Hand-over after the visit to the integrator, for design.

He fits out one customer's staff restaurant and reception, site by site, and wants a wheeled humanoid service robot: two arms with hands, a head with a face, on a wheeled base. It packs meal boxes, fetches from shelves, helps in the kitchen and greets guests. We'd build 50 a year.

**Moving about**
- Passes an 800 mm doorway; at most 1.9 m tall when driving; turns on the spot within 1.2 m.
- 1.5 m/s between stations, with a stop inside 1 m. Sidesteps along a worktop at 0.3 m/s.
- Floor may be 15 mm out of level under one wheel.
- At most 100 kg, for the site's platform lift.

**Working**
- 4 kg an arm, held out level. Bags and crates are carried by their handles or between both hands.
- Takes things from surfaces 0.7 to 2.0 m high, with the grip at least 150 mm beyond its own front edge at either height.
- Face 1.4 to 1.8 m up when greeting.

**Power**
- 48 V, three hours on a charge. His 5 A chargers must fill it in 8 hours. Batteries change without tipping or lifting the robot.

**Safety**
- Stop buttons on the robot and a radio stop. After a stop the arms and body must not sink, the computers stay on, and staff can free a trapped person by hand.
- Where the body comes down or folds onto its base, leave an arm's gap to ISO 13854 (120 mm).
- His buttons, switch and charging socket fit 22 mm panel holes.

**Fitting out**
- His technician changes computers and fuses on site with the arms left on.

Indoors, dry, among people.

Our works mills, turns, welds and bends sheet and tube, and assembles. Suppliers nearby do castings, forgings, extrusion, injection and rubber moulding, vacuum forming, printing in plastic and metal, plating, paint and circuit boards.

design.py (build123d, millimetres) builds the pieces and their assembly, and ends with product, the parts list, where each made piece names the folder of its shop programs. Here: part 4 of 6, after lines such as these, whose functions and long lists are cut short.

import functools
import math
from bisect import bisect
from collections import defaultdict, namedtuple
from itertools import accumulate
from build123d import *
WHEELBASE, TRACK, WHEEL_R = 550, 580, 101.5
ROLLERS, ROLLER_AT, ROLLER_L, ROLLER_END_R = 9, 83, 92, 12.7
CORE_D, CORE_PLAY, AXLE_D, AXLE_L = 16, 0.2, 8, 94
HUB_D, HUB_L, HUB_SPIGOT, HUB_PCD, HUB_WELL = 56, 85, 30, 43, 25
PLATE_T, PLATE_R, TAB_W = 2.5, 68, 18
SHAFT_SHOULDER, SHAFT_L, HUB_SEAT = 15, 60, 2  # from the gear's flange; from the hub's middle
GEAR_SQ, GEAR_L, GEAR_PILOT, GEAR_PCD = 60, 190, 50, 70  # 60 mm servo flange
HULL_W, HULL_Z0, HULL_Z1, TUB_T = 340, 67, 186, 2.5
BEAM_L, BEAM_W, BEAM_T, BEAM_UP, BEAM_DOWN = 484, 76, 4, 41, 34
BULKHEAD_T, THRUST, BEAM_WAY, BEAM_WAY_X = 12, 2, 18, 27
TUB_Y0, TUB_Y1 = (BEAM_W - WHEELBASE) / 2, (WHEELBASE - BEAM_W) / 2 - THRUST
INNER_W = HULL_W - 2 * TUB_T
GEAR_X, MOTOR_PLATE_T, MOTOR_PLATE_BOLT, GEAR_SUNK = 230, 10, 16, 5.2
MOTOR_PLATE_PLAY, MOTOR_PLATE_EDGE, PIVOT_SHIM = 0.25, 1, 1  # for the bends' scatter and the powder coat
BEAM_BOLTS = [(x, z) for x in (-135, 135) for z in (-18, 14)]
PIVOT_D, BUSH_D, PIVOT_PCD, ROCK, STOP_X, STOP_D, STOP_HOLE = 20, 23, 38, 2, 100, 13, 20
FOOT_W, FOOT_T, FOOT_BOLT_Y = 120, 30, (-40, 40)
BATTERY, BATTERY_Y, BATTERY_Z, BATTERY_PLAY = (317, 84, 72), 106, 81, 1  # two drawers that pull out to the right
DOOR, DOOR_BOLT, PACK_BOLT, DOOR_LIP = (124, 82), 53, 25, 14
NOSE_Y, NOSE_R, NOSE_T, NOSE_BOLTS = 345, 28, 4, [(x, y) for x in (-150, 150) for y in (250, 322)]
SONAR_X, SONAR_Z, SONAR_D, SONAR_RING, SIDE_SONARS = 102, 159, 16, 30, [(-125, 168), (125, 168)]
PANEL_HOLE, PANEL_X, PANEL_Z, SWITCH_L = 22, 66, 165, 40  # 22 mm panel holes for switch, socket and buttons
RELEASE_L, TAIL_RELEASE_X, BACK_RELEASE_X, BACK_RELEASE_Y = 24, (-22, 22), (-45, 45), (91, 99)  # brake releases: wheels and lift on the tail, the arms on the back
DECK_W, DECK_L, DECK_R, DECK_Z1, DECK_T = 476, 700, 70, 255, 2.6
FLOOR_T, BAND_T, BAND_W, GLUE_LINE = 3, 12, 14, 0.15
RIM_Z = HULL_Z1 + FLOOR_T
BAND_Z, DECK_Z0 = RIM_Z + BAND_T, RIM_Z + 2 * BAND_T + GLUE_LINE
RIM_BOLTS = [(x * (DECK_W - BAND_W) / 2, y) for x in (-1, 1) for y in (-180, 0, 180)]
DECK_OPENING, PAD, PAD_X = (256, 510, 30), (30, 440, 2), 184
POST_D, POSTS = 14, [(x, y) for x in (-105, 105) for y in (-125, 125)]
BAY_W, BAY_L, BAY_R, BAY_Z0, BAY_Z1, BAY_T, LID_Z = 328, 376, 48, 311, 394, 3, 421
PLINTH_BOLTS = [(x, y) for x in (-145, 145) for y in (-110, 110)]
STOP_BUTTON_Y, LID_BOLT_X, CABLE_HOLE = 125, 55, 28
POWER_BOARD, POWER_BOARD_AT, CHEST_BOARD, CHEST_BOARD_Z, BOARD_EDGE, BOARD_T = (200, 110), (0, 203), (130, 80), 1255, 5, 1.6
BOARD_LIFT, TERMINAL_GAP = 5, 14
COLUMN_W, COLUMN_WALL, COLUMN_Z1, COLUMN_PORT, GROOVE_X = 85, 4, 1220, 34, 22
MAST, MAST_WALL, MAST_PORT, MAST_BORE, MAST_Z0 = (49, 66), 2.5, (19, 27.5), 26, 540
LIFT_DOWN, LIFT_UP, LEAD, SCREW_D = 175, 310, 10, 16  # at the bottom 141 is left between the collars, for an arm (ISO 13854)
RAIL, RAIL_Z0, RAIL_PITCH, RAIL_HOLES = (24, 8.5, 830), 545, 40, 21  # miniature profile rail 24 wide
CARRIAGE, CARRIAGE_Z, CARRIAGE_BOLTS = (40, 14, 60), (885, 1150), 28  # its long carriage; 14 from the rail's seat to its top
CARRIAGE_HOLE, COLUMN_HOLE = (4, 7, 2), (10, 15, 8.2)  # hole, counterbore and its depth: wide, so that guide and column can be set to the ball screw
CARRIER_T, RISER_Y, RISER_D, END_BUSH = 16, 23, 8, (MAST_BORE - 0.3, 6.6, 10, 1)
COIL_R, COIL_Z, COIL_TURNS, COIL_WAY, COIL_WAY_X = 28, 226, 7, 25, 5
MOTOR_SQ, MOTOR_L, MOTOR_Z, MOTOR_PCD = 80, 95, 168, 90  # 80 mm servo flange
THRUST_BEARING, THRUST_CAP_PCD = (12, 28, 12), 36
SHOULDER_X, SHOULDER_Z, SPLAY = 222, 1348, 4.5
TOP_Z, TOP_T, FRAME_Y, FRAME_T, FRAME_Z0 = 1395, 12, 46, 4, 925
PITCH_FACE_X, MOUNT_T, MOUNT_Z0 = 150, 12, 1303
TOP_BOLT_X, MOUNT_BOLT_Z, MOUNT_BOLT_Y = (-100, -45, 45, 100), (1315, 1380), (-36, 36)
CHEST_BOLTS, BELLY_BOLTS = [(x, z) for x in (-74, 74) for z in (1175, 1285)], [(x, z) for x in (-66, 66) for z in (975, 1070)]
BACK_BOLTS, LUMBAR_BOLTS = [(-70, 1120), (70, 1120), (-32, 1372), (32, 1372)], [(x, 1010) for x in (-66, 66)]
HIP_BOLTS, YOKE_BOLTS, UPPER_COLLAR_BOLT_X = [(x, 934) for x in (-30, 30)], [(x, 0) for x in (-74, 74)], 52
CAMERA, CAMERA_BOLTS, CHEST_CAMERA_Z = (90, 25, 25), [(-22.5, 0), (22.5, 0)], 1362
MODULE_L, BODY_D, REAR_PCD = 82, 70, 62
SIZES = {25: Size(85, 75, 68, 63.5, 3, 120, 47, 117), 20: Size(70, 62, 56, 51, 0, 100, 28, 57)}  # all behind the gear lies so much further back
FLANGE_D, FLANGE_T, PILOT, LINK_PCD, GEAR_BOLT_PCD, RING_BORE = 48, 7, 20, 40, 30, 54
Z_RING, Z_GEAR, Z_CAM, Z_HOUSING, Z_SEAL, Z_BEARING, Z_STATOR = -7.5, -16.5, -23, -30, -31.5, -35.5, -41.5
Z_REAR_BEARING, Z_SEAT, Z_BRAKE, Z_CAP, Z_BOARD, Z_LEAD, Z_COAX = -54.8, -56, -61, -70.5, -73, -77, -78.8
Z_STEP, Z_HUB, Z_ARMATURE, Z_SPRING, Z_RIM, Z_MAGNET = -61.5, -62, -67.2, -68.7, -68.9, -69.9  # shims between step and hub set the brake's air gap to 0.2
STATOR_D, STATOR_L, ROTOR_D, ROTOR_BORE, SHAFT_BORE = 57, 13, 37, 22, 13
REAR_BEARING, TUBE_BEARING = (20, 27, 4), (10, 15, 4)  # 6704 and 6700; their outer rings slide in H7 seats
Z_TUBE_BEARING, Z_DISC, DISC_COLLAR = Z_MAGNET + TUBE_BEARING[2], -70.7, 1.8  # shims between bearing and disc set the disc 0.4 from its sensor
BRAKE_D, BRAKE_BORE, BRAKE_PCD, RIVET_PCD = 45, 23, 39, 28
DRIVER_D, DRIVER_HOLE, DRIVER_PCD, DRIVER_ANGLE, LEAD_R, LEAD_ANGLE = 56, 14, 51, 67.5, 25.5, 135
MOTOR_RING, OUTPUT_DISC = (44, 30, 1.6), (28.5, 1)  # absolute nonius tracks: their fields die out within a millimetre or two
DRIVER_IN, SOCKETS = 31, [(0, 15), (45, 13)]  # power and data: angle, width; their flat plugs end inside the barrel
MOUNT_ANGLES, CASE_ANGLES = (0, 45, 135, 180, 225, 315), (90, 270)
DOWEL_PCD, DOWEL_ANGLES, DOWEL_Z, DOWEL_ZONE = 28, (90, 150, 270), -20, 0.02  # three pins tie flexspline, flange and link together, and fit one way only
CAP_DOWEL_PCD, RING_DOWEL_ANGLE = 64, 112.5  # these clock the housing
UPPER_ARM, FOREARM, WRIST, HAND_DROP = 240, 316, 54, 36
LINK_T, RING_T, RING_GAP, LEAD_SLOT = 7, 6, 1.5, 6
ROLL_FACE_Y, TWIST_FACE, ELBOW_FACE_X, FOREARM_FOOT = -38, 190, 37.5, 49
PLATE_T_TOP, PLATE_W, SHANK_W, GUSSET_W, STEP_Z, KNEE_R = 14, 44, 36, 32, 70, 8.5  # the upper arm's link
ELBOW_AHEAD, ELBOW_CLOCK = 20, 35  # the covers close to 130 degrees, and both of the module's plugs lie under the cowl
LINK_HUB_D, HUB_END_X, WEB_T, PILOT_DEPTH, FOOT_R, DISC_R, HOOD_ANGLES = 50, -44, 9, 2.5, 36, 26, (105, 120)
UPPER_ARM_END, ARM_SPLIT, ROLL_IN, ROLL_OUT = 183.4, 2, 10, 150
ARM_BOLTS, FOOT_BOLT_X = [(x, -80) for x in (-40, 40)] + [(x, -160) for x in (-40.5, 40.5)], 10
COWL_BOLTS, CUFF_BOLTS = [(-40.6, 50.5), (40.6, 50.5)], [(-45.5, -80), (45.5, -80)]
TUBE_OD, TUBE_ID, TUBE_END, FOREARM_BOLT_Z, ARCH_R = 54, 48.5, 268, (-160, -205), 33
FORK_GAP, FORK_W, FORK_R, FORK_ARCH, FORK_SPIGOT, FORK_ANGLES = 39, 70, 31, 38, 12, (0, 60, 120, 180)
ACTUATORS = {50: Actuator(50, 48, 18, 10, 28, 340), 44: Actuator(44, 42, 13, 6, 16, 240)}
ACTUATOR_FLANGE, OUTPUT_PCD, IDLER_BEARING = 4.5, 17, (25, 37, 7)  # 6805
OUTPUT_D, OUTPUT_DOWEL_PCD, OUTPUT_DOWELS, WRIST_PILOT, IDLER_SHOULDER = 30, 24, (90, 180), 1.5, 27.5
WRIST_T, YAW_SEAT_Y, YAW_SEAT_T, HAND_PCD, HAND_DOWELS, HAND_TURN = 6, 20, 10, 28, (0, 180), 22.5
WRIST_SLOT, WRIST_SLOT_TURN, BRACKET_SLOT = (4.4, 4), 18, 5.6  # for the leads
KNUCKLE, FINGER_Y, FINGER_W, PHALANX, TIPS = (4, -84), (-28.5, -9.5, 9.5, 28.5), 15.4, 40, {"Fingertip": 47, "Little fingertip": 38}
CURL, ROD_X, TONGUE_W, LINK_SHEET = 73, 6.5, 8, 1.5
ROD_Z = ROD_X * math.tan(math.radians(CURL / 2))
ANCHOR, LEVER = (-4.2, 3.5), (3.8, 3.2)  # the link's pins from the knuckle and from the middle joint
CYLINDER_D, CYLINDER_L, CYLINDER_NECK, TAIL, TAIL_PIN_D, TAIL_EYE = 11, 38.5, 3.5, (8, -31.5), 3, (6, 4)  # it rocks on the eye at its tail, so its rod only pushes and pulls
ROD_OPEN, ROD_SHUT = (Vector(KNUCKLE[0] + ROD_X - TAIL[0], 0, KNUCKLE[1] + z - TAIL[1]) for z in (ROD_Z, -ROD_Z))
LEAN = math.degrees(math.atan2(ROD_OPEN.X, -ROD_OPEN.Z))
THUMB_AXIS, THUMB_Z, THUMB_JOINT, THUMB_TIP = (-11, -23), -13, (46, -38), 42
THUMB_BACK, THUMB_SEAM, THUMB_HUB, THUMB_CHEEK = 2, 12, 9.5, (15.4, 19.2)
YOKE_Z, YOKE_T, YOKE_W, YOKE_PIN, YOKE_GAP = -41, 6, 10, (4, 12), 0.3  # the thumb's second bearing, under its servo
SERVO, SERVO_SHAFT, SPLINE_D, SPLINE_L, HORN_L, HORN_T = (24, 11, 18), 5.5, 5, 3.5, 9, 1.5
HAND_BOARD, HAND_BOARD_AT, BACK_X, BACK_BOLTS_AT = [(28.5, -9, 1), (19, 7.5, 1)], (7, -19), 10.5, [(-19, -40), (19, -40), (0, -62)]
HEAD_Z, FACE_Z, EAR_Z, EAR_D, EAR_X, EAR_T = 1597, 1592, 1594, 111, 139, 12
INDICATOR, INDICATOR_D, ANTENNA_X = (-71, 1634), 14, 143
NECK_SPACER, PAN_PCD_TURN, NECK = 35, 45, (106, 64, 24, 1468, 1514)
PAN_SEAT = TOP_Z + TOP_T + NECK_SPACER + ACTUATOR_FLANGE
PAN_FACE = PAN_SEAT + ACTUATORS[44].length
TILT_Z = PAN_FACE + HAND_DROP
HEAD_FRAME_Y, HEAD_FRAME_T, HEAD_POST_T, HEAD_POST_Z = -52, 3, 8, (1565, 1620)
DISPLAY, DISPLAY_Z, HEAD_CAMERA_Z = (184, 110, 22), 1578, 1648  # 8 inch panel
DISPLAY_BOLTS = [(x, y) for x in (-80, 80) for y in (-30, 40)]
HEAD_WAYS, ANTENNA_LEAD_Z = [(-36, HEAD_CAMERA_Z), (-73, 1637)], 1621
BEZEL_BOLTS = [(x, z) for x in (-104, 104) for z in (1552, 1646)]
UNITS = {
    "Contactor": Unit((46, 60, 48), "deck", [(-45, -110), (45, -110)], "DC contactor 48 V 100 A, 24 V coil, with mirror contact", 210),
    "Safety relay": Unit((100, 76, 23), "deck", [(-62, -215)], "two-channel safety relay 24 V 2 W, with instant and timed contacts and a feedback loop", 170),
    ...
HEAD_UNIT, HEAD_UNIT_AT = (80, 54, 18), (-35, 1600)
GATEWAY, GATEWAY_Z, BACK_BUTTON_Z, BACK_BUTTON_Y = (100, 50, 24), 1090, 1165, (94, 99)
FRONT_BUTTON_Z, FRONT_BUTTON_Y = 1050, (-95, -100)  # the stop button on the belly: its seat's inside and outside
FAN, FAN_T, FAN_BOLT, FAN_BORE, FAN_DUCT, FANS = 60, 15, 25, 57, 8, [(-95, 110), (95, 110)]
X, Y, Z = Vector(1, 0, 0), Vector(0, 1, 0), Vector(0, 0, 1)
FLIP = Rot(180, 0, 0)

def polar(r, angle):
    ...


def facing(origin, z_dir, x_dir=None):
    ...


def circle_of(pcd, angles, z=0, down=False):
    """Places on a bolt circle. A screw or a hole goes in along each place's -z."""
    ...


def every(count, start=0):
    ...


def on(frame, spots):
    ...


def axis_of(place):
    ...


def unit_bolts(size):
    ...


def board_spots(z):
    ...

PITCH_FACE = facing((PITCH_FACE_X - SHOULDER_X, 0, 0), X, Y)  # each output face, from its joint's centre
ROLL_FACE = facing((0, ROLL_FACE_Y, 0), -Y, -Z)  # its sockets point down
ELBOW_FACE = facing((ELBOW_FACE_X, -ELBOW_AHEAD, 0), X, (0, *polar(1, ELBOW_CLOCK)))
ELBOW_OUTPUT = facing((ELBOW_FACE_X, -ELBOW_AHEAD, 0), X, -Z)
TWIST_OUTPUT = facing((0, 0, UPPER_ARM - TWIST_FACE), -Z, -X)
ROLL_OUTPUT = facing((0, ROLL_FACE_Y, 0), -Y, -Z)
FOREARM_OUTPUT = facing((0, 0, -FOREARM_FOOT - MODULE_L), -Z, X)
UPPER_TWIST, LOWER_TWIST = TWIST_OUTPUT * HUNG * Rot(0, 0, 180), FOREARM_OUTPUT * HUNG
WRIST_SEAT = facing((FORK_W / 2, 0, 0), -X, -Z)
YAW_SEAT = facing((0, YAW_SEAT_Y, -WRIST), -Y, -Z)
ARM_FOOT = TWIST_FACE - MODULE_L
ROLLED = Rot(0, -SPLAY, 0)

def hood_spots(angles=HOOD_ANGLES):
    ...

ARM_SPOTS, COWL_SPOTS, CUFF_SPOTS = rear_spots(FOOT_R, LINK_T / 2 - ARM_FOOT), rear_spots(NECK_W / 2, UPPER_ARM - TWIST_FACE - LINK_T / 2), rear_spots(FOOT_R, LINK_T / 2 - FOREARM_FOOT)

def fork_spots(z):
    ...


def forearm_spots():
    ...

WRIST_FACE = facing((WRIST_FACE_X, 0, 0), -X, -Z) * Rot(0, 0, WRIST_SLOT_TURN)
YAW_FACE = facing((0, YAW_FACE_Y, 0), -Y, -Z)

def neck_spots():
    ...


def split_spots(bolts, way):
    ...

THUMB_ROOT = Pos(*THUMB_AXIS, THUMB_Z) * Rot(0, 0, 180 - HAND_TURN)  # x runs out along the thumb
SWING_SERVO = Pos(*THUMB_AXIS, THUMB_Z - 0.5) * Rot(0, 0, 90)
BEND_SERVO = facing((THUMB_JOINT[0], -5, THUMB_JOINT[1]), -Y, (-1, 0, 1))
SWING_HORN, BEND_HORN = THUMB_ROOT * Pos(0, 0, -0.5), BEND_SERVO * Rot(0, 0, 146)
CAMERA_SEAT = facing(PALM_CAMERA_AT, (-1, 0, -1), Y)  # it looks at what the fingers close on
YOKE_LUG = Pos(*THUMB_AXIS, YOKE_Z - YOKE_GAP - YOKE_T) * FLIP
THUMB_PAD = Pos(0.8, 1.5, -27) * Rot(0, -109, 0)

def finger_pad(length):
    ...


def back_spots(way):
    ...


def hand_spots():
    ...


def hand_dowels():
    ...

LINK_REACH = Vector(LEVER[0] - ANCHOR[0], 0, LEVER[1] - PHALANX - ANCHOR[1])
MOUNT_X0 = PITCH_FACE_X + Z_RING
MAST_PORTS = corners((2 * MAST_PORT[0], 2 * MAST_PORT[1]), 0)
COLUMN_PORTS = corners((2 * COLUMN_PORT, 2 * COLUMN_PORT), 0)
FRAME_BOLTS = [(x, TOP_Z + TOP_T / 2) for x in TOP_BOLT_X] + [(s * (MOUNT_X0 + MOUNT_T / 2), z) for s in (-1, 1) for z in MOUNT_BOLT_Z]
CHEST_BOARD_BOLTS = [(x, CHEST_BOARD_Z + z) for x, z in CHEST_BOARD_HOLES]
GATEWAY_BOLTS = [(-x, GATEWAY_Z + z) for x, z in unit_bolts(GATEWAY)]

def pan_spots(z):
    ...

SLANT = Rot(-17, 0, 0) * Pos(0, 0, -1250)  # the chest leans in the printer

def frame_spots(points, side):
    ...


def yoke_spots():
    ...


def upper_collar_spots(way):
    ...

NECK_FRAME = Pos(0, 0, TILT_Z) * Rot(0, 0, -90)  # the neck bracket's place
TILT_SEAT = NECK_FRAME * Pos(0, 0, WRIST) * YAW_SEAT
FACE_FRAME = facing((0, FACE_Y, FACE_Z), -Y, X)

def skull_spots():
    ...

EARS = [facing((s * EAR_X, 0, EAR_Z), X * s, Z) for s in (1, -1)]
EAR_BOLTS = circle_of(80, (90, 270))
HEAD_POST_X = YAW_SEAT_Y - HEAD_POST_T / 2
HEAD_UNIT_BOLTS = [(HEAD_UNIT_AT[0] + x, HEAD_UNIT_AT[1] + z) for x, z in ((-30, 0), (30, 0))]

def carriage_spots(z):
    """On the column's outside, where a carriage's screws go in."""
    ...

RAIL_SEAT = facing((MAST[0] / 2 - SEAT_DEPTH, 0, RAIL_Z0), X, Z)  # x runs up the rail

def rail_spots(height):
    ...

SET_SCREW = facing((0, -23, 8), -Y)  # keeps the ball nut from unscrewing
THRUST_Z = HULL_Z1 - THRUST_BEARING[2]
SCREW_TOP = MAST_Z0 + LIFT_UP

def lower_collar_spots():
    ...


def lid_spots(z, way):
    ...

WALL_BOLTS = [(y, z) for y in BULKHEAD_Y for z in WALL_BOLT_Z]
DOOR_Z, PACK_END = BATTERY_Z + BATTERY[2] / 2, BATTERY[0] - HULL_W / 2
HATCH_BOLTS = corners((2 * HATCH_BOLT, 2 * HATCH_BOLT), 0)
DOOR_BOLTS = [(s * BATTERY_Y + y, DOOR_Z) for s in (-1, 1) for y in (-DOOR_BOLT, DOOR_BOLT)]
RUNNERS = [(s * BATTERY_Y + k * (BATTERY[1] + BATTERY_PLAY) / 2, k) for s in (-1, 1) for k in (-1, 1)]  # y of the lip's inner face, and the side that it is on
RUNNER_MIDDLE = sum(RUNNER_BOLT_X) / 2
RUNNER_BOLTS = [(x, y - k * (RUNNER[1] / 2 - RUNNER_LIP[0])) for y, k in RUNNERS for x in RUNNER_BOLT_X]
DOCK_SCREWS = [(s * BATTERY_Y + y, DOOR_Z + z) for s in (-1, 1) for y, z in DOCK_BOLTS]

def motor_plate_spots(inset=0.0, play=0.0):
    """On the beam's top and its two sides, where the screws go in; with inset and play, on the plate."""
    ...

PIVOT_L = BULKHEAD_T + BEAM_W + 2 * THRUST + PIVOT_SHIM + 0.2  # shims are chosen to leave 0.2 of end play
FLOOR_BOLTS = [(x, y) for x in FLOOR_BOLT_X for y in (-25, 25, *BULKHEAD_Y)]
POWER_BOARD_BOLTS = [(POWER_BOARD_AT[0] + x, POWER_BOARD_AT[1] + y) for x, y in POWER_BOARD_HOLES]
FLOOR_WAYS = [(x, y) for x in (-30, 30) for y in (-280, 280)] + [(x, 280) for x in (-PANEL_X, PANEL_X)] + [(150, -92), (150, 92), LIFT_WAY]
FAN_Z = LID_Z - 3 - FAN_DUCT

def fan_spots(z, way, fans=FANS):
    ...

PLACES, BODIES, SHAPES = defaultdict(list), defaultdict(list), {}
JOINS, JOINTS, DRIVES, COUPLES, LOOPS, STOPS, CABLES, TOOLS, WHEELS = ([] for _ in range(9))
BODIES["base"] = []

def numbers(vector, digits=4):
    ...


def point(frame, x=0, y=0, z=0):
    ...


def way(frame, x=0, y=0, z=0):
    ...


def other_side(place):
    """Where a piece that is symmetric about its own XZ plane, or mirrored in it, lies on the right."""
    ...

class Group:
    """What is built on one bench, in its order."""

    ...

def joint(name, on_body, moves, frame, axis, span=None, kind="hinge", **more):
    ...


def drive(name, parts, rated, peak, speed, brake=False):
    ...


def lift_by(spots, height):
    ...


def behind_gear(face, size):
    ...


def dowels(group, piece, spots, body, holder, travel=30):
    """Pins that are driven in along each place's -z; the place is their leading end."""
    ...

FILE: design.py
def module(name, size, face, output, fixed, moving, axis, span, speed, hung=False):
    """A joint module and its axis. face places the housing and output the flange; hung: it is held by its rear."""
    rotor, front, s, case = name + " rotor", axis_of(face), SIZES[size], behind_gear(face, size)
    at = lambda z: case * Pos(0, 0, z)
    whole, spindle, rear, gear, hub = (Group(f"{name} {part}") for part in ("module", "spindle", "brake seat", "output", "flange"))
    housing = whole.fit(f"Housing {size}", case, fixed)
    whole.fit("Lip seal", at(Z_SEAL - 3), fixed, front, press=housing)
    outer, inner = whole.unit([("Rotor bearing outer ring", at(Z_BEARING - 5), fixed), ("Rotor bearing inner ring", at(Z_BEARING - 5), rotor)], -front)
    stator = whole.fit("Stator", at(Z_STATOR - STATOR_L), fixed, -front, glue=housing)
    shaft = spindle.fit("Rotor shaft", case, rotor)
    magnets = spindle.fit("Magnet rotor", at(Z_STATOR - 12), rotor, -front, glue=shaft)
    whole.take(spindle, -front)
    rear.fit("Brake seat", case, fixed)
    behind = Z_REAR_BEARING - REAR_BEARING[2]
    rear.fit("Wave washer", at(behind - 0.5), fixed, front)
    _, rear_inner = rear.unit([("Rear bearing outer ring", at(behind), fixed), ("Rear bearing inner ring", at(behind), rotor)], front)
    rear.fit("Brake", case, fixed, -front)
    rear.screws("Screw M2.5x8", on(case, circle_of(BRAKE_PCD, CASE_ANGLES, Z_REAR_BEARING - 2.5)), fixed)
    whole.take(rear, -front)
    whole.fit("Hub shim", at(Z_HUB), rotor, -front)  # chosen with a depth gauge, from the magnet's face to the shaft's step
    brake_hub, spring, armature = whole.unit([(piece, case, rotor) for piece in ("Brake hub", "Brake spring", "Brake armature")], -front)
    JOINS.extend([[outer, housing, "glue"], [inner, shaft, "press"], [rear_inner, shaft, "press"], [brake_hub, shaft, "glue"], [brake_hub, spring, "stake"], [armature, spring, "stake"]])
    whole.fit("Motor encoder ring", at(Z_MAGNET - MOTOR_RING[2]), rotor, -front, glue=brake_hub)
    cam = whole.fit(f"Wave generator {size}", case, rotor, front, glue=shaft)
    whole.fit(f"Circular spline {size}", face, fixed, front)
    bearing, _ = gear.unit([(f"Output bearing outer ring {size}", face, fixed), (f"Output bearing inner ring {size}", output, moving)])
    cup = gear.fit(f"Flexspline {size}", output, moving, -front)
    flange = hub.fit("Output flange", output, moving)
    tube = hub.fit(f"Cable tube {size}", output, moving, -front, glue=flange)
    gear.take(hub, front)
    dowels(gear, "Pin 4x24", on(output, circle_of(DOWEL_PCD, DOWEL_ANGLES, DOWEL_Z)), moving, flange)
    gear.screws("Screw M4x16", on(output, circle_of(GEAR_BOLT_PCD, every(6), -4.2)), moving)
    whole.take(gear, front)
    whole.screws("Screw M3x30" if s.longer else "Screw M3x25", on(face, circle_of(s.pcd, CASE_ANGLES, Z_RING - 3.2)), fixed)
    _, steady = whole.unit([("Tube bearing outer ring", at(Z_MAGNET), rotor), ("Tube bearing inner ring", at(Z_MAGNET), moving)], -front)  # its seals keep the reducer's grease from the brake
    JOINS.append([steady, tube, "press"])
    whole.fit("Disc shim", at(Z_DISC), moving, -front)  # chosen with a depth gauge, from the board's seat to the inner ring
    whole.fit("Output encoder disc", at(Z_DISC), moving, -front, glue=tube)
    whole.fit("Driver board", at(Z_BOARD) * FLIP, fixed, -front)
    whole.screws("Screw M2x6", on(case, board_spots(Z_BOARD - BOARD_T)), fixed)
    cap = whole.fit("Module cap", case, fixed, -front)
    whole.screws("Countersunk M3x35", on(case, circle_of(REAR_PCD, every(4, 67.5), -MODULE_L, down=True)), fixed)
    if hung:
        whole.screws("Screw M3x30", on(face, circle_of(s.pcd, MOUNT_ANGLES, Z_RING)), fixed)
        dowels(whole, "Pin 3x10", on(case, circle_of(CAP_DOWEL_PCD, CASE_ANGLES, 5 - MODULE_L, down=True)), fixed, cap)
    else:
        dowels(whole, "Pin 3x10", on(face, circle_of(s.pcd, [RING_DOWEL_ANGLE], Z_RING - 4.5)), fixed, bearing)
    joint(name, fixed, moving, face, axis, span)
    joint(rotor, fixed, rotor, face, axis)
    COUPLES.append({"follows": rotor, "drive": name, "ratio": -s.ratio, "between": [cam, cup], "unit": True})
    drive(name, (stator, magnets), s.rated, s.peak, speed, brake=True)
    module_leads(fixed, case)
    whole.housing = housing
    return whole


def actuator(group, name, size, seat, output, fixed, moving, axis, span, speed, side, travel=100):
    a = ACTUATORS[size]
    parts = group.unit([(f"Actuator {size} case", seat, fixed), (f"Actuator {size} output", output, moving)], side, travel)
    joint(name, fixed, moving, seat, axis, span)
    drive(name, parts, a.rated, a.peak, speed, brake=True)
    return parts


def output_pins(group, output, size, body, holder):
    dowels(group, "Pin 3x10", on(output, circle_of(OUTPUT_DOWEL_PCD, OUTPUT_DOWELS, ACTUATORS[size].length - 6)), body, holder, 15)


def flange_spots(seat, size):
    return on(seat, circle_of(ACTUATORS[size].d + 6, every(4, 45), -ACTUATOR_FLANGE, down=True))


def hand(side, wrist):
    """The hand on its bracket. wrist lies on the yaw axis."""
    body, left = f"{side} hand", side == "left"
    base = (wrist if left else other_side(wrist) * Rot(0, 0, 180)) * Pos(0, 0, -HAND_DROP) * Rot(0, 0, HAND_TURN)
    at = lambda place=Pos(): base * place if left else other_side(base * place)
    mine = lambda piece: f"{side.capitalize()} {piece}"
    whole, back, sideways, up = Group(body), way(at(), 1), way(at(), 0, 1), way(at(), 0, 0, 1)
    palm = whole.fit(mine("palm"), at(), body)
    for spot in hand_spots():
        whole.fit("Insert M3", at(spot), body, up, press=palm)  # knurled and melted in
    whole.fit("Hand board", at(facing((HAND_BOARD_AT[0], 0, HAND_BOARD_AT[1]), X, Y if left else -Y)), body, back)
    whole.fit("Wrist camera", at(CAMERA_SEAT), body, axis_of(at(CAMERA_SEAT)), 30, glue=palm)
    pin = lambda place, x, z, length: at(place * facing((x, -length / 2, z), Y))
    for digit, y in zip(("index", "middle", "ring", "little"), FINGER_Y):
        name, knuckle = f"{side} {digit}", Pos(KNUCKLE[0], y, KNUCKLE[1])
        middle, finger = knuckle * Pos(0, 0, -PHALANX), Group(f"{side} {digit} finger")
        end = "Little fingertip" if digit == "little" else "Fingertip"
        tip = finger.fit(end, at(middle), f"{name} tip")
        finger.fit("Grip pad", at(middle * finger_pad(TIPS[end])), f"{name} tip", -back, glue=tip)
        finger.fit("Finger link", at(knuckle * facing((ANCHOR[0], LINK_SHEET / 2, ANCHOR[1]), -Y, LINK_REACH)), f"{name} link", up)
        finger.fit("Pin 2x8", pin(middle, *LEVER, 8), f"{name} tip", sideways, glue=tip)
        phalanx = finger.fit("Phalanx", at(knuckle), f"{name} root", back)
        finger.fit("Pin 2x14", pin(middle, 0, 0, 14), f"{name} root", sideways, glue=phalanx)
        tail = Pos(TAIL[0], y, TAIL[1]) * Rot(0, -LEAN, 0)
        cylinder, push_rod = finger.unit([("Finger cylinder", at(tail), f"{name} cylinder"), ("Finger rod", at(tail * Pos(0, 0, -ROD_OPEN.length)), f"{name} rod")], up)
        finger.fit("Pin 2x14", pin(knuckle, ROD_X, ROD_Z, 14), f"{name} rod", sideways, press=push_rod)
        whole.take(finger, back)
        joint(f"{name} cylinder", body, f"{name} cylinder", at(tail), sideways, (-1.6, 0.6))
        joint(name, f"{name} cylinder", f"{name} rod", at(tail * Pos(0, 0, -CYLINDER_L + 5)), -axis_of(at(tail)), (0, round(ROD_SHUT.length - ROD_OPEN.length, 1)), "slide")
        joint(f"{name} root", body, f"{name} root", at(knuckle), sideways, (0, CURL))
        joint(f"{name} tip", f"{name} root", f"{name} tip", at(middle), sideways, (0, 80))
        joint(f"{name} link", body, f"{name} link", at(knuckle * Pos(ANCHOR[0], 0, ANCHOR[1])), sideways, (0, 80))
        LOOPS.append({"between": [f"{name} root", f"{name} rod"], "at": point(at(knuckle), ROD_X, 0, ROD_Z), "axis": numbers(sideways, 12)})
        LOOPS.append({"between": [f"{name} link", f"{name} tip"], "at": point(at(middle), LEVER[0], 0, LEVER[1]), "axis": numbers(sideways, 12)})
        drive(name, (cylinder, push_rod), 110, 150, 27)
    for x, z in ((0, 0), ANCHOR):
        whole.fit("Knuckle pin", pin(Pos(KNUCKLE[0], 0, KNUCKLE[1]), x, z, 78), body, sideways, glue=palm)
    whole.fit("Tail pin", pin(Pos(), *TAIL, 78), body, sideways, glue=palm)
    thumb, root, tip = Group(f"{side} thumb"), f"{side} thumb root", f"{side} thumb tip"
    shell = thumb.fit(mine("thumb root"), at(THUMB_ROOT), root)
    bend = at(THUMB_ROOT * BEND_SERVO)
    servo = thumb.unit([("Thumb servo", bend, root), ("Thumb servo shaft", at(THUMB_ROOT * BEND_HORN), tip)], axis_of(bend))
    knuckle = THUMB_ROOT * Pos(THUMB_JOINT[0], 0, THUMB_JOINT[1])
    end = thumb.fit(mine("thumb tip"), at(knuckle), tip, way(at(THUMB_ROOT * BEND_HORN), 1))
    thumb.fit("Grip pad", at(knuckle * THUMB_PAD), tip, axis_of(at(knuckle * THUMB_PAD)), 10, glue=end)
    dowels(thumb, "Roller 3x6", [at(knuckle * facing((0, THUMB_CHEEK[1] - 6, 0), Y))], tip, end)
    thumb.screws("Screw M2x6", lift_by([bend], SPLINE_L + HORN_T), tip)
    swing = whole.unit([("Thumb servo", at(SWING_SERVO), body), ("Thumb servo shaft", at(SWING_HORN), root)], -back)
    JOINS.extend([[servo[0], shell, "glue"], [swing[0], palm, "glue"]])
    whole.take(thumb, way(at(THUMB_ROOT), 1))
    dowels(whole, "Roller 6x6", [at(Pos(*THUMB_AXIS, -6))], body, palm)
    whole.fit("Pin 4x12", at(YOKE_LUG * Pos(0, 0, -YOKE_PIN[1])), body, -up, 25, glue=palm)  # bonded: a press in nylon creeps, and nothing lies under this pin
    joint(f"{side} thumb swing", body, root, at(SWING_SERVO), up * (1 if left else -1), (0, 80))
    joint(f"{side} thumb bend", root, tip, bend, way(at(THUMB_ROOT), 0, 1), (-20, 37))
    drive(f"{side} thumb swing", swing, 0.5, 0.75, 235)
    drive(f"{side} thumb bend", servo, 0.5, 0.75, 153)
    whole.fit(mine("hand back"), at(), body, back)
    whole.screws("Tapping 2.2x9.5", [at(spot * Pos(0, 0, 4)) for spot in back_spots(X)], body)
    bracket = whole.fit("Hand bracket", wrist, body, up)
    whole.fit("Bracket bush", wrist * Pos(0, 0, -HAND_DROP), body, up, 20, press=bracket)
    whole.screws("Button M3x10", on(wrist, circle_of(HAND_PCD, every(4, 45), WRIST_T - HAND_DROP)), body)
    dowels(whole, "Pin 3x10", [at(spot * Pos(0, 0, -4.5)) for spot in hand_dowels()], body, bracket, 15)
    TOOLS.append({"on": palm, "at": point(at(), -25, 0, -70), "payload_kg": 4})
    hand_leads(side, wrist, at)
    whole.at = at
    return whole


def arm(side, frame, order):
    """The pitch module goes into the torso's frame; the rest is added to the robot from the shoulder outward."""
    s = 1 if side == "left" else -1
    shoulder, upper, elbow, forearm, wrist, palm = (f"{side} {part}" for part in ("shoulder", "upper arm", "elbow link", "forearm root", "forearm", "wrist"))
    centre = Pos(s * SHOULDER_X, 0, SHOULDER_Z)
    link, limb = centre * Rot(0, 90 - 90 * s, 0), centre * Rot(0, -s * SPLAY, 0)
    at_elbow = limb * Pos(0, 0, -UPPER_ARM)
    at_wrist = at_elbow * Pos(0, 0, -FOREARM)
    up, across_arm, mount = way(limb, 0, 0, 1), way(limb, 1), facing((s * MOUNT_X0, 0, SHOULDER_Z), X * s, Y * s)
    cover = Pos(SHOULDER_X, 0, SHOULDER_Z)
    sided = lambda place: cover * place if s > 0 else other_side(cover * place)
    link_bolts = lambda face, height=LINK_T: on(face, circle_of(LINK_PCD, every(6, 30), height))
    mount_bolts = lambda face, size, height=-RING_GAP - 3.2: on(face, circle_of(SIZES[size].pcd, MOUNT_ANGLES, height))
    foot_bolts = lambda place, z: on(place, circle_of(REAR_PCD, every(4, 45), z + LINK_T))

    side_plate = Group(f"{side} shoulder mount")
    side_plate.fit("Shoulder mount", mount, "torso")
    side_plate.take(module(f"{side} shoulder pitch", 25, link * PITCH_FACE, link * PITCH_FACE, "torso", shoulder, -X, (-60, 170), 120), -X * s)
    side_plate.screws("Screw M3x40", mount_bolts(link * PITCH_FACE, 25, Z_RING + MOUNT_T - 3.2), "torso")
    frame.take(side_plate, -Z)

    order.fit("Shoulder link", link, shoulder, X * s)
    order.screws("Screw M4x30", link_bolts(link * PITCH_FACE, HUB_END_X + SHOULDER_X - PITCH_FACE_X - 4.2), shoulder, 130)
    roll_output = limb * ROLL_OUTPUT
    order.take(module(f"{side} shoulder roll", 25, centre * ROLL_FACE, roll_output, shoulder, upper, -Y * s, (-ROLL_IN - SPLAY, ROLL_OUT - SPLAY), 120), Y)
    order.screws("Screw M3x35", mount_bolts(centre * ROLL_FACE, 25), shoulder)

    whole = Group(f"{side} arm")
    whole.fit("Upper arm link", limb, upper)
    whole.take(module(f"{side} upper twist", 20, at_elbow * UPPER_TWIST, at_elbow * TWIST_OUTPUT, upper, elbow, up * s, (-150, 150), 150, hung=True), -up)
    whole.screws("Screw M3x40", foot_bolts(limb, -ARM_FOOT), upper, 180)
    whole.fit("Elbow link", at_elbow, elbow, -up)
    whole.screws("Screw M4x12", link_bolts(at_elbow * TWIST_OUTPUT), elbow, 120)
    barrel = module(f"{side} elbow", 20, at_elbow * ELBOW_FACE, at_elbow * ELBOW_OUTPUT, elbow, forearm, -across_arm, (0, 130), 150)
    barrel.fit("Elbow guard", at_elbow * facing((0, -ELBOW_AHEAD, 0), X, -Y), elbow, -across_arm, glue=barrel.housing)
    whole.take(barrel, -across_arm, 100)
    whole.screws("Screw M3x30", mount_bolts(at_elbow * ELBOW_FACE, 20), elbow, 45)

    root, twist = Group(forearm), at_elbow * FOREARM_OUTPUT
    root.fit("Forearm link", at_elbow, forearm)
    root.take(module(f"{side} forearm twist", 20, at_elbow * LOWER_TWIST, twist, forearm, wrist, up * s, (-150, 150), 180, hung=True), -up)
    root.screws("Screw M3x40", foot_bolts(at_elbow, -FOREARM_FOOT), forearm, 120)
    whole.take(root, across_arm, 100)
    whole.screws("Button M4x12", link_bolts(at_elbow * ELBOW_OUTPUT), forearm, 30)
    for name, bolts, foot, body, screw, way_in in (("Cowl", COWL_BOLTS, COWL_SPOTS, elbow, "Button M3x6", [up * 6, Y * -100]), ("Cuff", CUFF_BOLTS, CUFF_SPOTS, forearm, "Button M3x8", -Y)):
        whole.fit(f"{name} back", at_elbow, body, Y)
        whole.screws(screw, on(at_elbow, lift_by(foot, 3)), body)
        whole.fit(f"{name} front", at_elbow, body, way_in)
        whole.screws("Tapping 2.9x9.5", on(at_elbow, lift_by(split_spots(bolts, Y), 3)), body)

    whole.fit("Forearm tube", at_elbow, wrist, -up)
    whole.screws("Screw M4x12", link_bolts(twist), wrist, 160)
    whole.fit("Forearm cover", at_elbow, wrist, -up, 190)
    whole.screws("Button M3x6", on(at_elbow, lift_by(forearm_spots(), 3)), wrist)

    fork, cap = Group(palm), at_wrist * Rot(0, 0, 180) * WRIST_SEAT
    fork.fit("Wrist fork", at_wrist, wrist)
    middle = fork.fit("Wrist link", at_wrist, palm, [up * -3, across_arm * 9.5, up * -90])
    pitch, output = Group(f"{side} wrist actuator"), at_wrist * WRIST_SEAT * Rot(0, 0, WRIST_SLOT_TURN)
    _, flange = actuator(pitch, f"{side} wrist pitch", 50, at_wrist * WRIST_SEAT, output, wrist, palm, -across_arm, (-80, 80), 180, None)
    output_pins(pitch, output, 50, palm, flange)
    fork.take(pitch, across_arm, 100)
    fork.screws("Button M3x10", flange_spots(at_wrist * WRIST_SEAT, 50), wrist)
    fork.screws("Screw M3x16", on(at_wrist * WRIST_FACE, circle_of(OUTPUT_PCD, every(4, 45), 10)), palm)
    idler = at_wrist * facing((6.5 - FORK_W / 2, 0, 0), X)
    _, inner = fork.unit([("Idler bearing outer ring", idler, wrist), ("Idler bearing inner ring", idler, palm)], -across_arm)
    JOINS.append([inner, middle, "press"])  # the outer ring slides in the fork
    fork.fit("Wrist cap", cap, wrist, -across_arm)
    fork.screws("Button M3x10", flange_spots(cap, 50), wrist)
    _, flange = actuator(fork, f"{side} wrist yaw", 44, at_wrist * YAW_SEAT, at_wrist * YAW_SEAT, palm, f"{side} hand", -Y * s, (-45, 45), 180, Y)
    fork.screws("Button M3x10", flange_spots(at_wrist * YAW_SEAT, 44), palm)
    at_yaw = at_wrist * Pos(0, 0, -WRIST)
    fork.take(gripper := hand(side, at_yaw), -Y)
    output_pins(fork, at_wrist * YAW_SEAT, 44, f"{side} hand", flange)
    fork.screws("Button M3x12", on(at_yaw * YAW_FACE, circle_of(OUTPUT_PCD, every(4, 45), WRIST_T)), f"{side} hand")
    whole.take(fork, -up, 40)
    whole.screws("Button M4x8", on(at_elbow, fork_spots(FORK_SPIGOT / 2 - TUBE_END)), wrist, 30)
    order.take(whole, -Y)
    order.screws("Screw M4x16", link_bolts(roll_output, PLATE_T_TOP - 4.2), upper)

    order.fit(f"{side.capitalize()} shoulder hood", sided(Pos()), shoulder, Vector(s, 0, 1))
    order.screws("Button M3x8", [sided(spot) for spot in lift_by(hood_spots(), 3)], shoulder)
    order.fit(f"{side.capitalize()} upper arm back", sided(Pos()), upper, Y)
    order.screws("Button M3x8", on(limb, lift_by(ARM_SPOTS, 3)), upper)
    order.fit(f"{side.capitalize()} upper arm front", sided(Pos()), upper, -Y)
    order.screws("Tapping 2.9x9.5", [sided(ROLLED * spot) for spot in lift_by(split_spots(ARM_BOLTS, Y), 3)], upper, 80)
    arm_leads(side, centre, link, limb, gripper.at)


def wheel(name, carrier, group, side, y, hand_of_rollers):
    """A drive in the axle beam, and its wheel. side: 1 on the left."""
    out = X * side
    flange, centre = facing((side * GEAR_X, y, WHEEL_R), out, Z), facing((side * TRACK / 2, y, WHEEL_R), out, Z)
    unit = Group(f"{name} drive")
    parts = unit.unit([("Wheel gearmotor", flange, carrier), ("Wheel shaft", flange, name)])
    unit.fit("Motor plate", flange, carrier, out)
    unit.screws("Screw M5x12", on(flange, circle_of(GEAR_PCD, every(4, 45), MOTOR_PLATE_T - GEAR_SUNK)), carrier)
    unit.fit("Wheel key", flange, name, Z, 20)
    group.take(unit, out, 210)
    group.screws("Button M5x12", on(flange, motor_plate_spots()), carrier, 30)
    whole, plate, rollers = Group(name), "Right-hand wheel plate" if hand_of_rollers > 0 else "Left-hand wheel plate", []
    whole.fit("Wheel hub", centre, name)
    for face in (centre, centre * FLIP):
        whole.fit(plate, face * Pos(0, 0, -HUB_L / 2 - PLATE_T), name, -axis_of(face))
        whole.screws("Button M6x12", on(face, circle_of(HUB_PCD, every(3, 60), -HUB_L / 2 - PLATE_T, down=True)), name)
    for k, angle in enumerate(every(ROLLERS), 1):
        body, place = f"{name} roller {k}", centre * Rot(0, 0, angle) * facing((ROLLER_AT, 0, 0), (0, -hand_of_rollers, 1), X)
        roller = Group(body)
        core = roller.fit("Roller core", place, body)
        rollers.append(roller.fit("Roller", place, body, axis_of(place), overmould=core))
        roller.fit("Roller axle", place, name, axis_of(place), 110)
        whole.take(roller, way(place, 1), 60)
        whole.screws("Button M5x10", [end * Pos(0, 0, AXLE_L / 2 + PLATE_T) for end in (place, place * FLIP)], name, 30)
        joint(body, name, body, place, axis_of(place))
    group.take(whole, out)
    group.fit("Hub washer", centre * Pos(0, 0, HUB_SEAT), name, out)
    group.screws("Screw M6x16", [centre * Pos(0, 0, HUB_SEAT + 3)], name, 80)
    joint(name, carrier, name, centre, X)
    drive(name, parts, 9, 27, 1200, brake=True)
    WHEELS.append([name, *rollers])


def lift():
    column, screw = Group("lift"), Group("mast")
    carrier_z, end = MAST_Z0 - CARRIER_T, Pos(0, 0, SCREW_TOP)
    spindle, nut = screw.unit([("Ball screw", Pos(), "lift screw"), ("Ball nut", Pos(0, 0, carrier_z), "torso")])
    screw.fit("Nut carrier", Pos(0, 0, carrier_z), "torso", Z, 380)
    screw.screws("Set screw", [Pos(0, 0, carrier_z) * SET_SCREW], "torso")
    collar = screw.fit("Screw end stop", end, "lift screw", Z)  # it also runs in the mast's bore, and so steadies the screw's upper end
    screw.fit("Hub washer", end * Pos(0, 0, 10), "lift screw", Z)
    screw.screws("Screw M6x25", [end * Pos(0, 0, 13)], "lift screw")
    screw.fit("Mast", Pos(0, 0, MAST_Z0), "torso", Z, 360)
    screw.screws("Screw M6x30", [Pos(*p, carrier_z) * FLIP for p in MAST_PORTS], "torso")
    screw.fit("Rail", RAIL_SEAT, "torso", X)
    screw.screws("Screw M4x10", on(RAIL_SEAT, rail_spots(RAIL[1] - 4.5)), "torso")
    for z in CARRIAGE_Z:
        carriage = screw.fit("Carriage", RAIL_SEAT * Pos(z - RAIL_Z0, 0), "base", Z, 560)
        for s in (-1, 1):  # one under each row of screws, as thick as the gap is gauged there: they take up the column's size, bow and twist
            screw.fit("Carriage shim", RAIL_SEAT * Pos(z - RAIL_Z0, s * CARRIAGE_BOLTS / 2, CARRIAGE[1]), "base", X, 20, glue=carriage)
    column.fit("Column foot", Pos(), "base")
    column.unit([("Thrust bearing outer ring", Pos(0, 0, THRUST_Z), "base"), ("Thrust bearing inner ring", Pos(0, 0, THRUST_Z), "lift screw")], Z)
    column.fit("Thrust cap", Pos(0, 0, HULL_Z1), "base", Z)
    column.screws("Button M3x8", circle_of(THRUST_CAP_PCD, every(3), HULL_Z1 + 3), "base")
    column.take(screw, Z)
    column.fit("Lock nut", Pos(0, 0, THRUST_Z - 5), "lift screw", -Z)
    tube = column.fit("Column", Pos(0, 0, HULL_Z1), "base", Z, 1250)
    column.fit("Column grommet", facing((COIL_WAY_X, COLUMN_W / 2, COIL_Z), Y), "base", Y, 20, snap=tube)
    column.screws("Button M3x6", [spot for z in CARRIAGE_Z for spot in lift_by(carriage_spots(z), -CARRIAGE_HOLE[2])], "base")
    column.screws("Screw M8x30", [Pos(*p, MOTOR_Z + COLUMN_HOLE[2]) * FLIP for p in COLUMN_PORTS], "base")  # tightened with the nut run right down, so that it places the column
    motor = column.unit([("Lift motor", Rot(0, 0, 45), "base"), ("Lift motor shaft", Pos(), "lift screw")], -Z)
    column.screws("Screw M5x16", circle_of(MOTOR_PCD, every(4), MOTOR_Z - 8, down=True), "base", 110)
    joint("lift", "base", "torso", Pos(RAIL_SEAT.position.X + RAIL[1] / 2, 0, sum(CARRIAGE_Z) / 2), Z, (-LIFT_DOWN, LIFT_UP), "slide")
    joint("lift screw", "base", "lift screw", Pos(0, 0, HULL_Z1), Z)
    COUPLES.append({"follows": "lift screw", "drive": "lift", "ratio": -360 / LEAD, "between": [spindle, nut], "unit": True})
    STOPS.extend([{"joint": "lift", "at": -LIFT_DOWN, "between": ["Top plate-1", tube]}, {"joint": "lift", "at": LIFT_UP, "between": [nut, collar]}])
    drive("lift", motor, 1400, 4000, 200, brake=True)
    return column


def sonar(group, place, wall, lit=False):
    sensor = group.fit("Ultrasonic sensor", place, "base", axis_of(place), 40, glue=wall)
    if lit:
        # the sensor's own status lamp lights the ring
        group.fit("Sensor ring", place, "base", axis_of(place), 20, glue=wall)
    return sensor


def mount_units(group, carrier, z):
    for piece, unit in UNITS.items():
        for x, y in unit.spots if unit.on == carrier else []:
            group.fit(piece, Pos(x, y, z + FLOOR_T), "base", Z)
            group.screws("Button M3x8", [Pos(x + i, y + j, z) * FLIP for i, j in unit_bolts(unit.size)], "base")


def pack_place(s):
    return facing((PACK_END, s * BATTERY_Y, DOOR_Z), X, Y)


def batteries(order):
    """They go in last, from the right between the wheels, and plug themselves in."""
    for name, s in (("front battery", -1), ("rear battery", 1)):
        pack, door = Group(name), facing((-HULL_W / 2, s * BATTERY_Y, DOOR_Z), -X, -Y)
        outside = lambda x: [door * Pos(k * x, 0, TUB_T) for k in (-1, 1)]
        pack.fit("Battery", pack_place(s), "base")
        pack.fit("Battery door", door, "base", -X)
        pack.screws("Button M5x10", outside(PACK_BOLT), "base")
        order.take(pack, -X, BATTERY[0] + 20)
        order.screws("Button M5x8", outside(DOOR_BOLT), "base", 30)

def base(order):
    tub = order.fit("Tub", Pos(0, 0, HULL_Z0), "base")
    for spot in [Pos(*p, HULL_Z0 + TUB_T) for p in HATCH_BOLTS] + [facing((-INNER_W / 2, *p), X) for p in DOOR_BOLTS]:
        order.fit("Clinch nut", spot, "base", axis_of(spot), 20, press=tub)
    order.fit("Motor hatch", Pos(0, 0, HULL_Z0 - TUB_T), "base", -Z, 30)
    order.screws("Button M5x8", [Pos(*p, HULL_Z0 - TUB_T) * FLIP for p in HATCH_BOLTS], "base", 30)
    front, rear = facing((0, TUB_Y0, 0), Y, -X), facing((0, TUB_Y1, 0), -Y, X)
    inside = lambda wall, points, z=BULKHEAD_T: [wall * Pos(x, WHEEL_R + y, z) for x, y in points]
    side_spots = lambda points: [facing((s * HULL_W / 2, y, z), X * s) for s in (-1, 1) for y, z in points]
    for wall in (front, rear):
        order.fit("Bulkhead", wall, "base", Z, 130)
    order.screws("Button M6x12", side_spots(WALL_BOLTS), "base")

    axle = Group("rear axle")
    front_beam = order.fit("Axle beam", Pos(0, -WHEELBASE / 2, WHEEL_R + BEAM_UP) * Rot(0, 180, 0), "base", -Y)
    order.screws("Button M6x12", [spot * FLIP for spot in inside(front, BEAM_BOLTS, -BEAM_T)], "base", 30)
    beam = axle.fit("Axle beam", Pos(0, WHEELBASE / 2, WHEEL_R + BEAM_UP) * FLIP, "rear axle")
    for s in (-1, 1):
        order.fit("Beam grommet", Pos(s * BEAM_WAY_X, -WHEELBASE / 2, WHEEL_R + BEAM_UP), "base", Z, 20, snap=front_beam)
        axle.fit("Beam grommet", Pos(s * BEAM_WAY_X, WHEELBASE / 2, WHEEL_R + BEAM_UP), "rear axle", Z, 20, snap=beam)
        axle.fit("Pivot bush", facing((0, (WHEELBASE + s * BEAM_W) / 2, WHEEL_R), -Y * s), "rear axle", Y * s, 20, press=beam)
        wheel(f"front {'left' if s > 0 else 'right'} wheel", "base", order, s, -WHEELBASE / 2, s)
        wheel(f"rear {'left' if s > 0 else 'right'} wheel", "rear axle", axle, s, WHEELBASE / 2, s)  # the front wheels' floor rollers point at the robot's centre; only with the same hand behind them can it steer
    pivot = inside(rear, [(0, 0)])[0] * FLIP
    order.fit("Pivot pin", pivot, "base", -Y, 110)
    order.screws("Button M5x16", on(pivot, circle_of(PIVOT_PCD, every(4, 45), -6, down=True)), "base")
    stops = [order.fit("Rocker stop", spot * FLIP, "base", Y) for spot in inside(rear, [(-STOP_X, 0), (STOP_X, 0)], 0)]
    order.screws("Screw M6x20", inside(rear, [(-STOP_X, 0), (STOP_X, 0)]), "base")
    order.take(axle, Y)
    order.fit("Pivot shim", pivot * Pos(0, 0, PIVOT_L - PIVOT_SHIM), "base", Y)
    order.fit("Pivot washer", pivot * Pos(0, 0, PIVOT_L), "base", Y)
    order.screws("Screw M8x16", [pivot * Pos(0, 0, PIVOT_L + 3)], "base")
    joint("rocker", "base", "rear axle", pivot, Y, (-ROCK, ROCK), holds_by="load")  # an uneven floor turns it
    STOPS.extend({"joint": "rocker", "at": at, "between": [beam, stops[0]]} for at in (-ROCK, ROCK))

    order.unit([("Battery runner", Pos(RUNNER_MIDDLE, y, HULL_Z0 + TUB_T) * Rot(0, 0, 90 - 90 * k), "base") for y, k in RUNNERS], Z, 130)
    order.screws("Button M4x12", [Pos(*p, HULL_Z0) * FLIP for p in RUNNER_BOLTS], "base", 30)
    order.unit([("Battery dock", pack_place(s), "base") for s in (-1, 1)], Z)
    order.screws("Button M4x10", [facing((HULL_W / 2, *p), X) for p in DOCK_SCREWS], "base")
    order.take(lift(), Z)
    order.screws("Button M8x16", side_spots([(y, HULL_Z1 - FOOT_T / 2) for y in FOOT_BOLT_Y]), "base")
    for spot in side_spots(SIDE_SONARS):
        sonar(order, spot, tub)

    tray = Group("deck floor")
    sheet = tray.fit("Deck floor", Pos(0, 0, HULL_Z1), "base")
    for p in FLOOR_WAYS:
        tray.fit("Floor grommet", Pos(*p, RIM_Z), "base", Z, 20, snap=sheet)
    mount_units(tray, "deck", HULL_Z1)
    tray.unit([("Board spacer", Pos(*p, RIM_Z), "base") for p in POWER_BOARD_BOLTS], Z)
    tray.fit("Power board", Pos(*POWER_BOARD_AT, RIM_Z + BOARD_LIFT), "base", Z)
    tray.screws("Screw M3x10", [Pos(*p, RIM_Z + BOARD_LIFT + BOARD_T) for p in POWER_BOARD_BOLTS], "base")
    tray.unit([("Bay post", Pos(*p, RIM_Z), "base") for p in POSTS], Z)
    tray.screws("Button M5x12", [Pos(*p, HULL_Z1) * FLIP for p in POSTS], "base")
    order.take(tray, Z, 1250)
    order.screws("Button M5x12", [Pos(*p, RIM_Z) for p in FLOOR_BOLTS], "base")
    for piece, place in (("Nose", Rot(0, 0, 180)), ("Tail", Pos())):
        end = Group(piece.lower())
        shell = end.fit(piece, place, "base")
        for x in (-SONAR_X, SONAR_X):
            sonar(end, place * facing((x, NOSE_Y, SONAR_Z), Y), shell, lit=True)
        for part, x, side in (("Main switch", -PANEL_X, -1), ("Charge socket", PANEL_X, 1), *(("Release button", x, 1) for x in TAIL_RELEASE_X)) if piece == "Tail" else ():
            end.fit(part, facing((x, NOSE_Y, PANEL_Z), Y), "base", Y * side, 50)
            end.fit("Panel nut", facing((x, NOSE_Y - side * NOSE_T, PANEL_Z), Y, X), "base", -Y * side, 40)
        order.take(end, way(place, 0, 1))
        order.screws("Tapping 2.9x9.5", [place * Pos(*p, RIM_Z) for p in NOSE_BOLTS], "base")

    deck, x, y = Group("deck"), DECK_W / 2 - DECK_R, DECK_L / 2 - DECK_R
    rim = deck.fit("Deck rim", Pos(0, 0, RIM_Z), "base")
    band = [deck.fit("Light bar", Pos(0, s * (DECK_L - BAND_W) / 2, BAND_Z), "base", Z, glue=rim) for s in (-1, 1)]
    band += [deck.fit("Side bar", Pos(s * (DECK_W - BAND_W) / 2, 0, BAND_Z) * Rot(0, 0, 90), "base", Z, glue=rim) for s in (-1, 1)]
    band += [deck.fit("Corner lens", Pos(i * x, j * y, BAND_Z) * Rot(0, 0, 90 * k), "base", Z, glue=rim) for k, (i, j) in enumerate(((1, 1), (-1, 1), (-1, -1), (1, -1)))]
    for s, bar in zip((-1, 1), band):
        deck.fit("LED strip", Pos(0, s * (DECK_L / 2 - BAND_W - 1), BAND_Z + 1), "base", Z, glue=bar)
    shell = deck.fit("Deck", Pos(), "base", Z)
    JOINS.extend([shell, bar, "glue"] for bar in band)
    for s in (-1, 1):
        deck.fit("Deck pad", Pos(s * PAD_X, 0, DECK_Z1), "base", Z, glue=shell)
    order.take(deck, Z, 1250)
    order.screws("Tapping 2.9x9.5", [Pos(*p, HULL_Z1) * FLIP for p in RIM_BOLTS], "base", 20)

    bay = Group("bay")
    bay.fit("Bay floor", Pos(0, 0, BAY_Z0), "base")
    mount_units(bay, "bay", BAY_Z0)
    order.take(bay, Z, 1200)
    order.screws("Button M5x12", [Pos(*p, BAY_Z0 + FLOOR_T) for p in POSTS], "base")
    for piece, s in (("Front plinth", -1), ("Rear plinth", 1)):  # with the lid slid up the column, each half pulls off and bares computers, fuses and relay
        half = Group(piece.lower())
        plinth = half.fit(piece, Rot(0, 0, 90 - 90 * s), "base")
        half.fit("Bay window", facing((0, s * BAY_L / 2, (BAY_Z0 + BAY_Z1) / 2), -Y * s, X), "base", Z, glue=plinth)
        order.take(half, Y * s, 300)
    order.screws("Tapping 2.9x9.5", [Pos(*p, BAY_Z0 + FLOOR_T) for p in PLINTH_BOLTS], "base")
    top = Group("lid")
    top.fit("Lid", Pos(), "base")
    top.fit("Lower collar", Pos(), "base", Z)
    top.screws("Tapping 2.9x9.5", lid_spots(LID_Z - 3, -Z), "base")
    top.fit("Stop button", Pos(0, STOP_BUTTON_Y, LID_Z), "base", Z)
    top.fit("Panel nut", Pos(0, STOP_BUTTON_Y, LID_Z - 3), "base", -Z)
    top.unit([("Fan", Pos(*p, FAN_Z), "base") for p in FANS], -Z)
    top.screws("Tapping 2.9x22", fan_spots(FAN_Z - FAN_T, -Z), "base")
    order.take(top, Z, 1100)
    order.screws("Button M3x6", lift_by(lower_collar_spots(), 2.5), "base")


def head():
    whole, plate = Group("head"), facing((0, HEAD_FRAME_Y + HEAD_FRAME_T, 0), -Y, X)
    ahead = lambda points: [plate * Pos(*p, HEAD_FRAME_T) for p in points]
    behind = lambda points: [plate * Pos(*p) * FLIP for p in points]
    whole.fit("Head post", facing((YAW_SEAT_Y, 0, TILT_Z), -X, -Y), "head")
    _, whole.flange = actuator(whole, "neck tilt", 44, TILT_SEAT, TILT_SEAT, "neck", "head", X, (-30, 30), 90, X)
    case, output = BODIES["neck"].pop(), BODIES["head"].pop()  # here the case turns and the output stands
    BODIES["neck"].append(output)
    BODIES["head"].append(case)
    whole.screws("Button M3x10", flange_spots(TILT_SEAT, 44), "head")
    frame = whole.fit("Head frame", plate, "head", -Y)
    for point in HEAD_WAYS:
        whole.fit("Frame bush", plate * Pos(*point), "head", Y, 20, press=frame)
    whole.screws("Button M4x10", ahead([(HEAD_POST_X, z) for z in HEAD_POST_Z]), "head")
    whole.fit("Head computer", behind([HEAD_UNIT_AT])[0], "head", Y)
    whole.screws("Countersunk M3x8", ahead(HEAD_UNIT_BOLTS), "head")
    whole.fit("Microphone", behind([(0, HEAD_CAMERA_Z + 4)])[0], "head", Y, glue=frame)
    whole.fit("Display", ahead([(0, DISPLAY_Z)])[0], "head", -Y)
    whole.fit("Depth camera", ahead([(0, HEAD_CAMERA_Z)])[0], "head", -Y)
    whole.screws("Button M3x8", behind([(x, DISPLAY_Z + z) for x, z in DISPLAY_BOLTS] + [(x, HEAD_CAMERA_Z) for x, _ in CAMERA_BOLTS]), "head")
    return whole, behind(BEZEL_BOLTS)


def neck(order):
    top, seat = TOP_Z + TOP_T, Pos(0, 0, PAN_SEAT)
    order.unit([("Neck spacer", spot, "torso") for spot in pan_spots(top)], Z)
    _, flange = actuator(order, "neck pan", 44, seat * Rot(0, 0, PAN_PCD_TURN - 45), seat * Rot(0, 0, 180), "torso", "neck", Z, (-80, 80), 90, Z)
    order.screws("Screw M3x45", pan_spots(PAN_SEAT), "torso", 100)
    order.fit("Yoke", Pos(), "torso", Z)
    order.screws("Button M3x10", lift_by(yoke_spots(), 3), "torso", 100)
    bracket = order.fit("Neck bracket", NECK_FRAME, "neck", Z)
    order.fit("Bracket bush", Pos(0, 0, PAN_FACE), "neck", Z, 20, press=bracket)
    output_pins(order, seat * Rot(0, 0, 180), 44, "neck", flange)
    order.screws("Button M3x12", circle_of(OUTPUT_PCD, every(4, 45), PAN_FACE + WRIST_T), "neck", 80)
    order.fit("Neck sleeve", Pos(), "neck", Z)
    order.screws("Button M3x8", on(NECK_FRAME, lift_by(neck_spots(), 3)), "neck")
    inside, bezel_bolts = head()
    order.take(inside, Z)
    output_pins(order, TILT_SEAT, 44, "neck", inside.flange)
    order.screws("Button M3x12", on(NECK_FRAME * YAW_FACE, circle_of(OUTPUT_PCD, every(4, 45), WRIST_T)), "neck")
    face = Group("face")
    bezel = face.fit("Bezel", Pos(), "head")
    window = face.fit("Face window", FACE_FRAME, "head", -Y, glue=bezel)
    face.fit("Indicator", FACE_FRAME * Pos(INDICATOR[0], INDICATOR[1] - FACE_Z, -2), "head", -Y, glue=window)
    order.take(face, -Y)
    order.screws("Tapping 2.9x9.5", bezel_bolts, "head")
    shell = Group("skull")
    skull = shell.fit("Skull", Pos(), "head")
    for ear, pod in zip(EARS, ("Left ear pod", "Right ear pod")):
        shell.fit("Speaker", ear * Pos(0, 0, -10), "head", axis_of(ear), glue=skull)
        shell.fit(pod, ear, "head", axis_of(ear))
        shell.screws("Tapping 2.9x9.5", on(ear, lift_by(EAR_BOLTS, 3)), "head")
    shell.fit("Antenna", Pos(ANTENNA_X, 0, EAR_Z + EAR_D / 2), "head", Z, glue="Left ear pod-1")
    order.take(shell, Y, 200)
    order.screws("Button M3x6", lift_by(skull_spots(), 3), "head", 160)


def robot():
    order, frame, last = Group("robot"), Group("torso frame"), Group("arms and batteries")
    base(order)
    front, back = facing((0, -FRAME_Y, 0), -Y, X), facing((0, FRAME_Y + FRAME_T, 0), -Y, X)
    frame.fit("Top plate", Pos(), "torso")
    for side in ("left", "right"):
        arm(side, frame, last)
    frame.screws("Screw M4x16", [Pos(s * (MOUNT_X0 + MOUNT_T / 2), y * 0.6, TOP_Z + TOP_T - 4.5) for s in (-1, 1) for y in MOUNT_BOLT_Y], "torso")
    breast = Group("front plate")
    breast.fit("Front plate", front, "torso")
    breast.fit("Depth camera", front * Pos(0, CHEST_CAMERA_Z, FRAME_T), "torso", -Y)
    breast.screws("Button M3x10", [front * Pos(x, CHEST_CAMERA_Z) * FLIP for x, _ in CAMERA_BOLTS], "torso")
    frame.take(breast, -Y)
    spine = Group("back plate")
    spine.fit("Back plate", back, "torso")
    spine.fit("Gateway", facing((0, FRAME_Y + FRAME_T, GATEWAY_Z), Y, -X), "torso", Y)
    spine.screws("Button M3x10", [back * Pos(*p, FRAME_T) for p in GATEWAY_BOLTS], "torso")
    frame.take(spine, Y)
    frame.screws("Button M5x10", frame_spots(FRAME_BOLTS, -1) + frame_spots(FRAME_BOLTS, 1), "torso")
    frame.unit([("Board spacer", spot, "torso") for spot in frame_spots(CHEST_BOARD_BOLTS, 1)], Y)
    frame.fit("Chest board", facing((0, FRAME_Y + FRAME_T + BOARD_LIFT, CHEST_BOARD_Z), Y, -X), "torso", Y)
    frame.screws("Screw M3x10", lift_by(frame_spots(CHEST_BOARD_BOLTS, 1), BOARD_LIFT + BOARD_T), "torso")
    hip = Group("hip")
    hip.fit("Hip", Pos(), "torso")
    hip.fit("Upper collar", Pos(), "torso", -Z)
    hip.screws("Tapping 2.9x9.5", lift_by(upper_collar_spots(Z), 3), "torso")
    frame.take(hip, -Z)
    frame.screws("Button M3x6", lift_by(frame_spots(HIP_BOLTS, 1), 3), "torso")
    order.take(frame, Z, 620)
    order.screws("Screw M6x25", [Pos(*p, TOP_Z + TOP_T) for p in MAST_PORTS], "torso")
    from_behind = lambda points: [front * Pos(*p) * FLIP for p in points]
    belly, chest = Group("belly"), Group("chest")
    belly.fit("Slot light", Pos(), "torso")
    JOINS.append(["Slot light-1", belly.fit("Belly", Pos(), "torso", Y), "glue"])
    belly.fit("Stop button", facing((0, FRONT_BUTTON_Y[1], FRONT_BUTTON_Z), -Y), "torso", -Y, 50)
    belly.fit("Panel nut", facing((0, FRONT_BUTTON_Y[0], FRONT_BUTTON_Z), -Y), "torso", Y, 50)
    chest.fit("Chest", SLANT.inverse(), "torso")
    chest.fit("Chest window", Pos(), "torso", -Y, glue="Chest-1")
    for cover, bolts in ((belly, BELLY_BOLTS), (chest, CHEST_BOLTS)):
        order.take(cover, -Y)
        order.screws("Tapping 2.9x13", from_behind(bolts), "torso", 130)
    for cover, bolts in (("Lumbar", LUMBAR_BOLTS), ("Back", BACK_BOLTS)):
        shell = Group(cover.lower())
        shell.fit(cover, Pos(), "torso")
        for piece, x, (inside, outside) in (("Stop button", 0, BACK_BUTTON_Y), *(("Release button", x, BACK_RELEASE_Y) for x in BACK_RELEASE_X)) if cover == "Back" else ():
            shell.fit(piece, facing((x, outside, BACK_BUTTON_Z), Y), "torso", Y, 50)
            shell.fit("Panel nut", facing((x, inside, BACK_BUTTON_Z), Y), "torso", -Y, 50)
        order.take(shell, Y)
        order.screws("Button M3x6", lift_by(frame_spots(bolts, 1), 3), "torso", 80)
    neck(order)
    batteries(last)
    base_leads()
    upper_leads()
    return order.steps + last.steps


# ---------------------------------------------------------------- Cables

COAX_D, ETHERNET_D, LEAD_ASIDE, THIN_ASIDE = 1.2, 2, -0.6, 1.6  # at the wrists and the neck a thin cable lies beside the lead


def via(body, frame, *points):
    return [(body, (frame * Pos(*p)).position) for p in points]


def rounded_way(d, stops):
    """Points and directions along a way whose corners are bent at three diameters."""
    legs = [(b - a).normalized() for (_, a), (_, b) in zip(stops, stops[1:])]
    through = [(*stops[0], legs[0])]
    for (body, corner), before, after in zip(stops[1:], legs, legs[1:]):
        reach = 3.1 * d * math.tan(math.radians(before.get_angle(after) / 2))
        through += [(body, corner - before * reach, before), (body, corner + after * reach, after)]
    return through + [(*stops[-1], legs[-1])]


def way_of(d, *legs):
    return rounded_way(d, [stop for leg in legs for stop in leg])


def lay(d, through, finish="black rubber"):
    kept = [p for p, before in zip(through, [None] + through) if not before or (p[1] - before[1]).length > 0.8]
    CABLES.append({"d": d, "finish": finish, "through": [[body, numbers(at), numbers(heading)] for body, at, heading in kept]})


def cable(d, *legs, finish="black rubber"):
    lay(d, through := way_of(d, *legs), finish)
    return through


def fixed_cable(body, d, *points, finish="black rubber"):
    cable(d, via(body, Pos(), *points), finish=finish)


def module_leads(body, case):
    # Both end at the board's notch, from where their cores run to their solder pads
    slot = case * Rot(0, 0, LEAD_ANGLE)
    cable(2.5, via(body, slot, (LEAD_R, 0.8, Z_STATOR - STATOR_L), (LEAD_R, 0.8, Z_BOARD - BOARD_T)), finish="red plastic")
    cable(1.2, via(body, slot, (BRAKE_D / 2 - 0.8, -1.2, Z_BRAKE - 3), (LEAD_R, -1.2, Z_BRAKE - 3), (LEAD_R, -1.2, Z_BOARD - BOARD_T)), finish="blue plastic")
    # The data cores leave the lead at the power plug and follow the barrel to their own
    angle, r = SOCKETS[1][0], BODY_D / 2 + 3
    cable(1.6, via(body, case, *((*polar(*p), Z_LEAD + 1) for p in ((r, 0), (r, angle / 2), (r, angle), (DRIVER_IN, angle)))), finish="blue plastic")
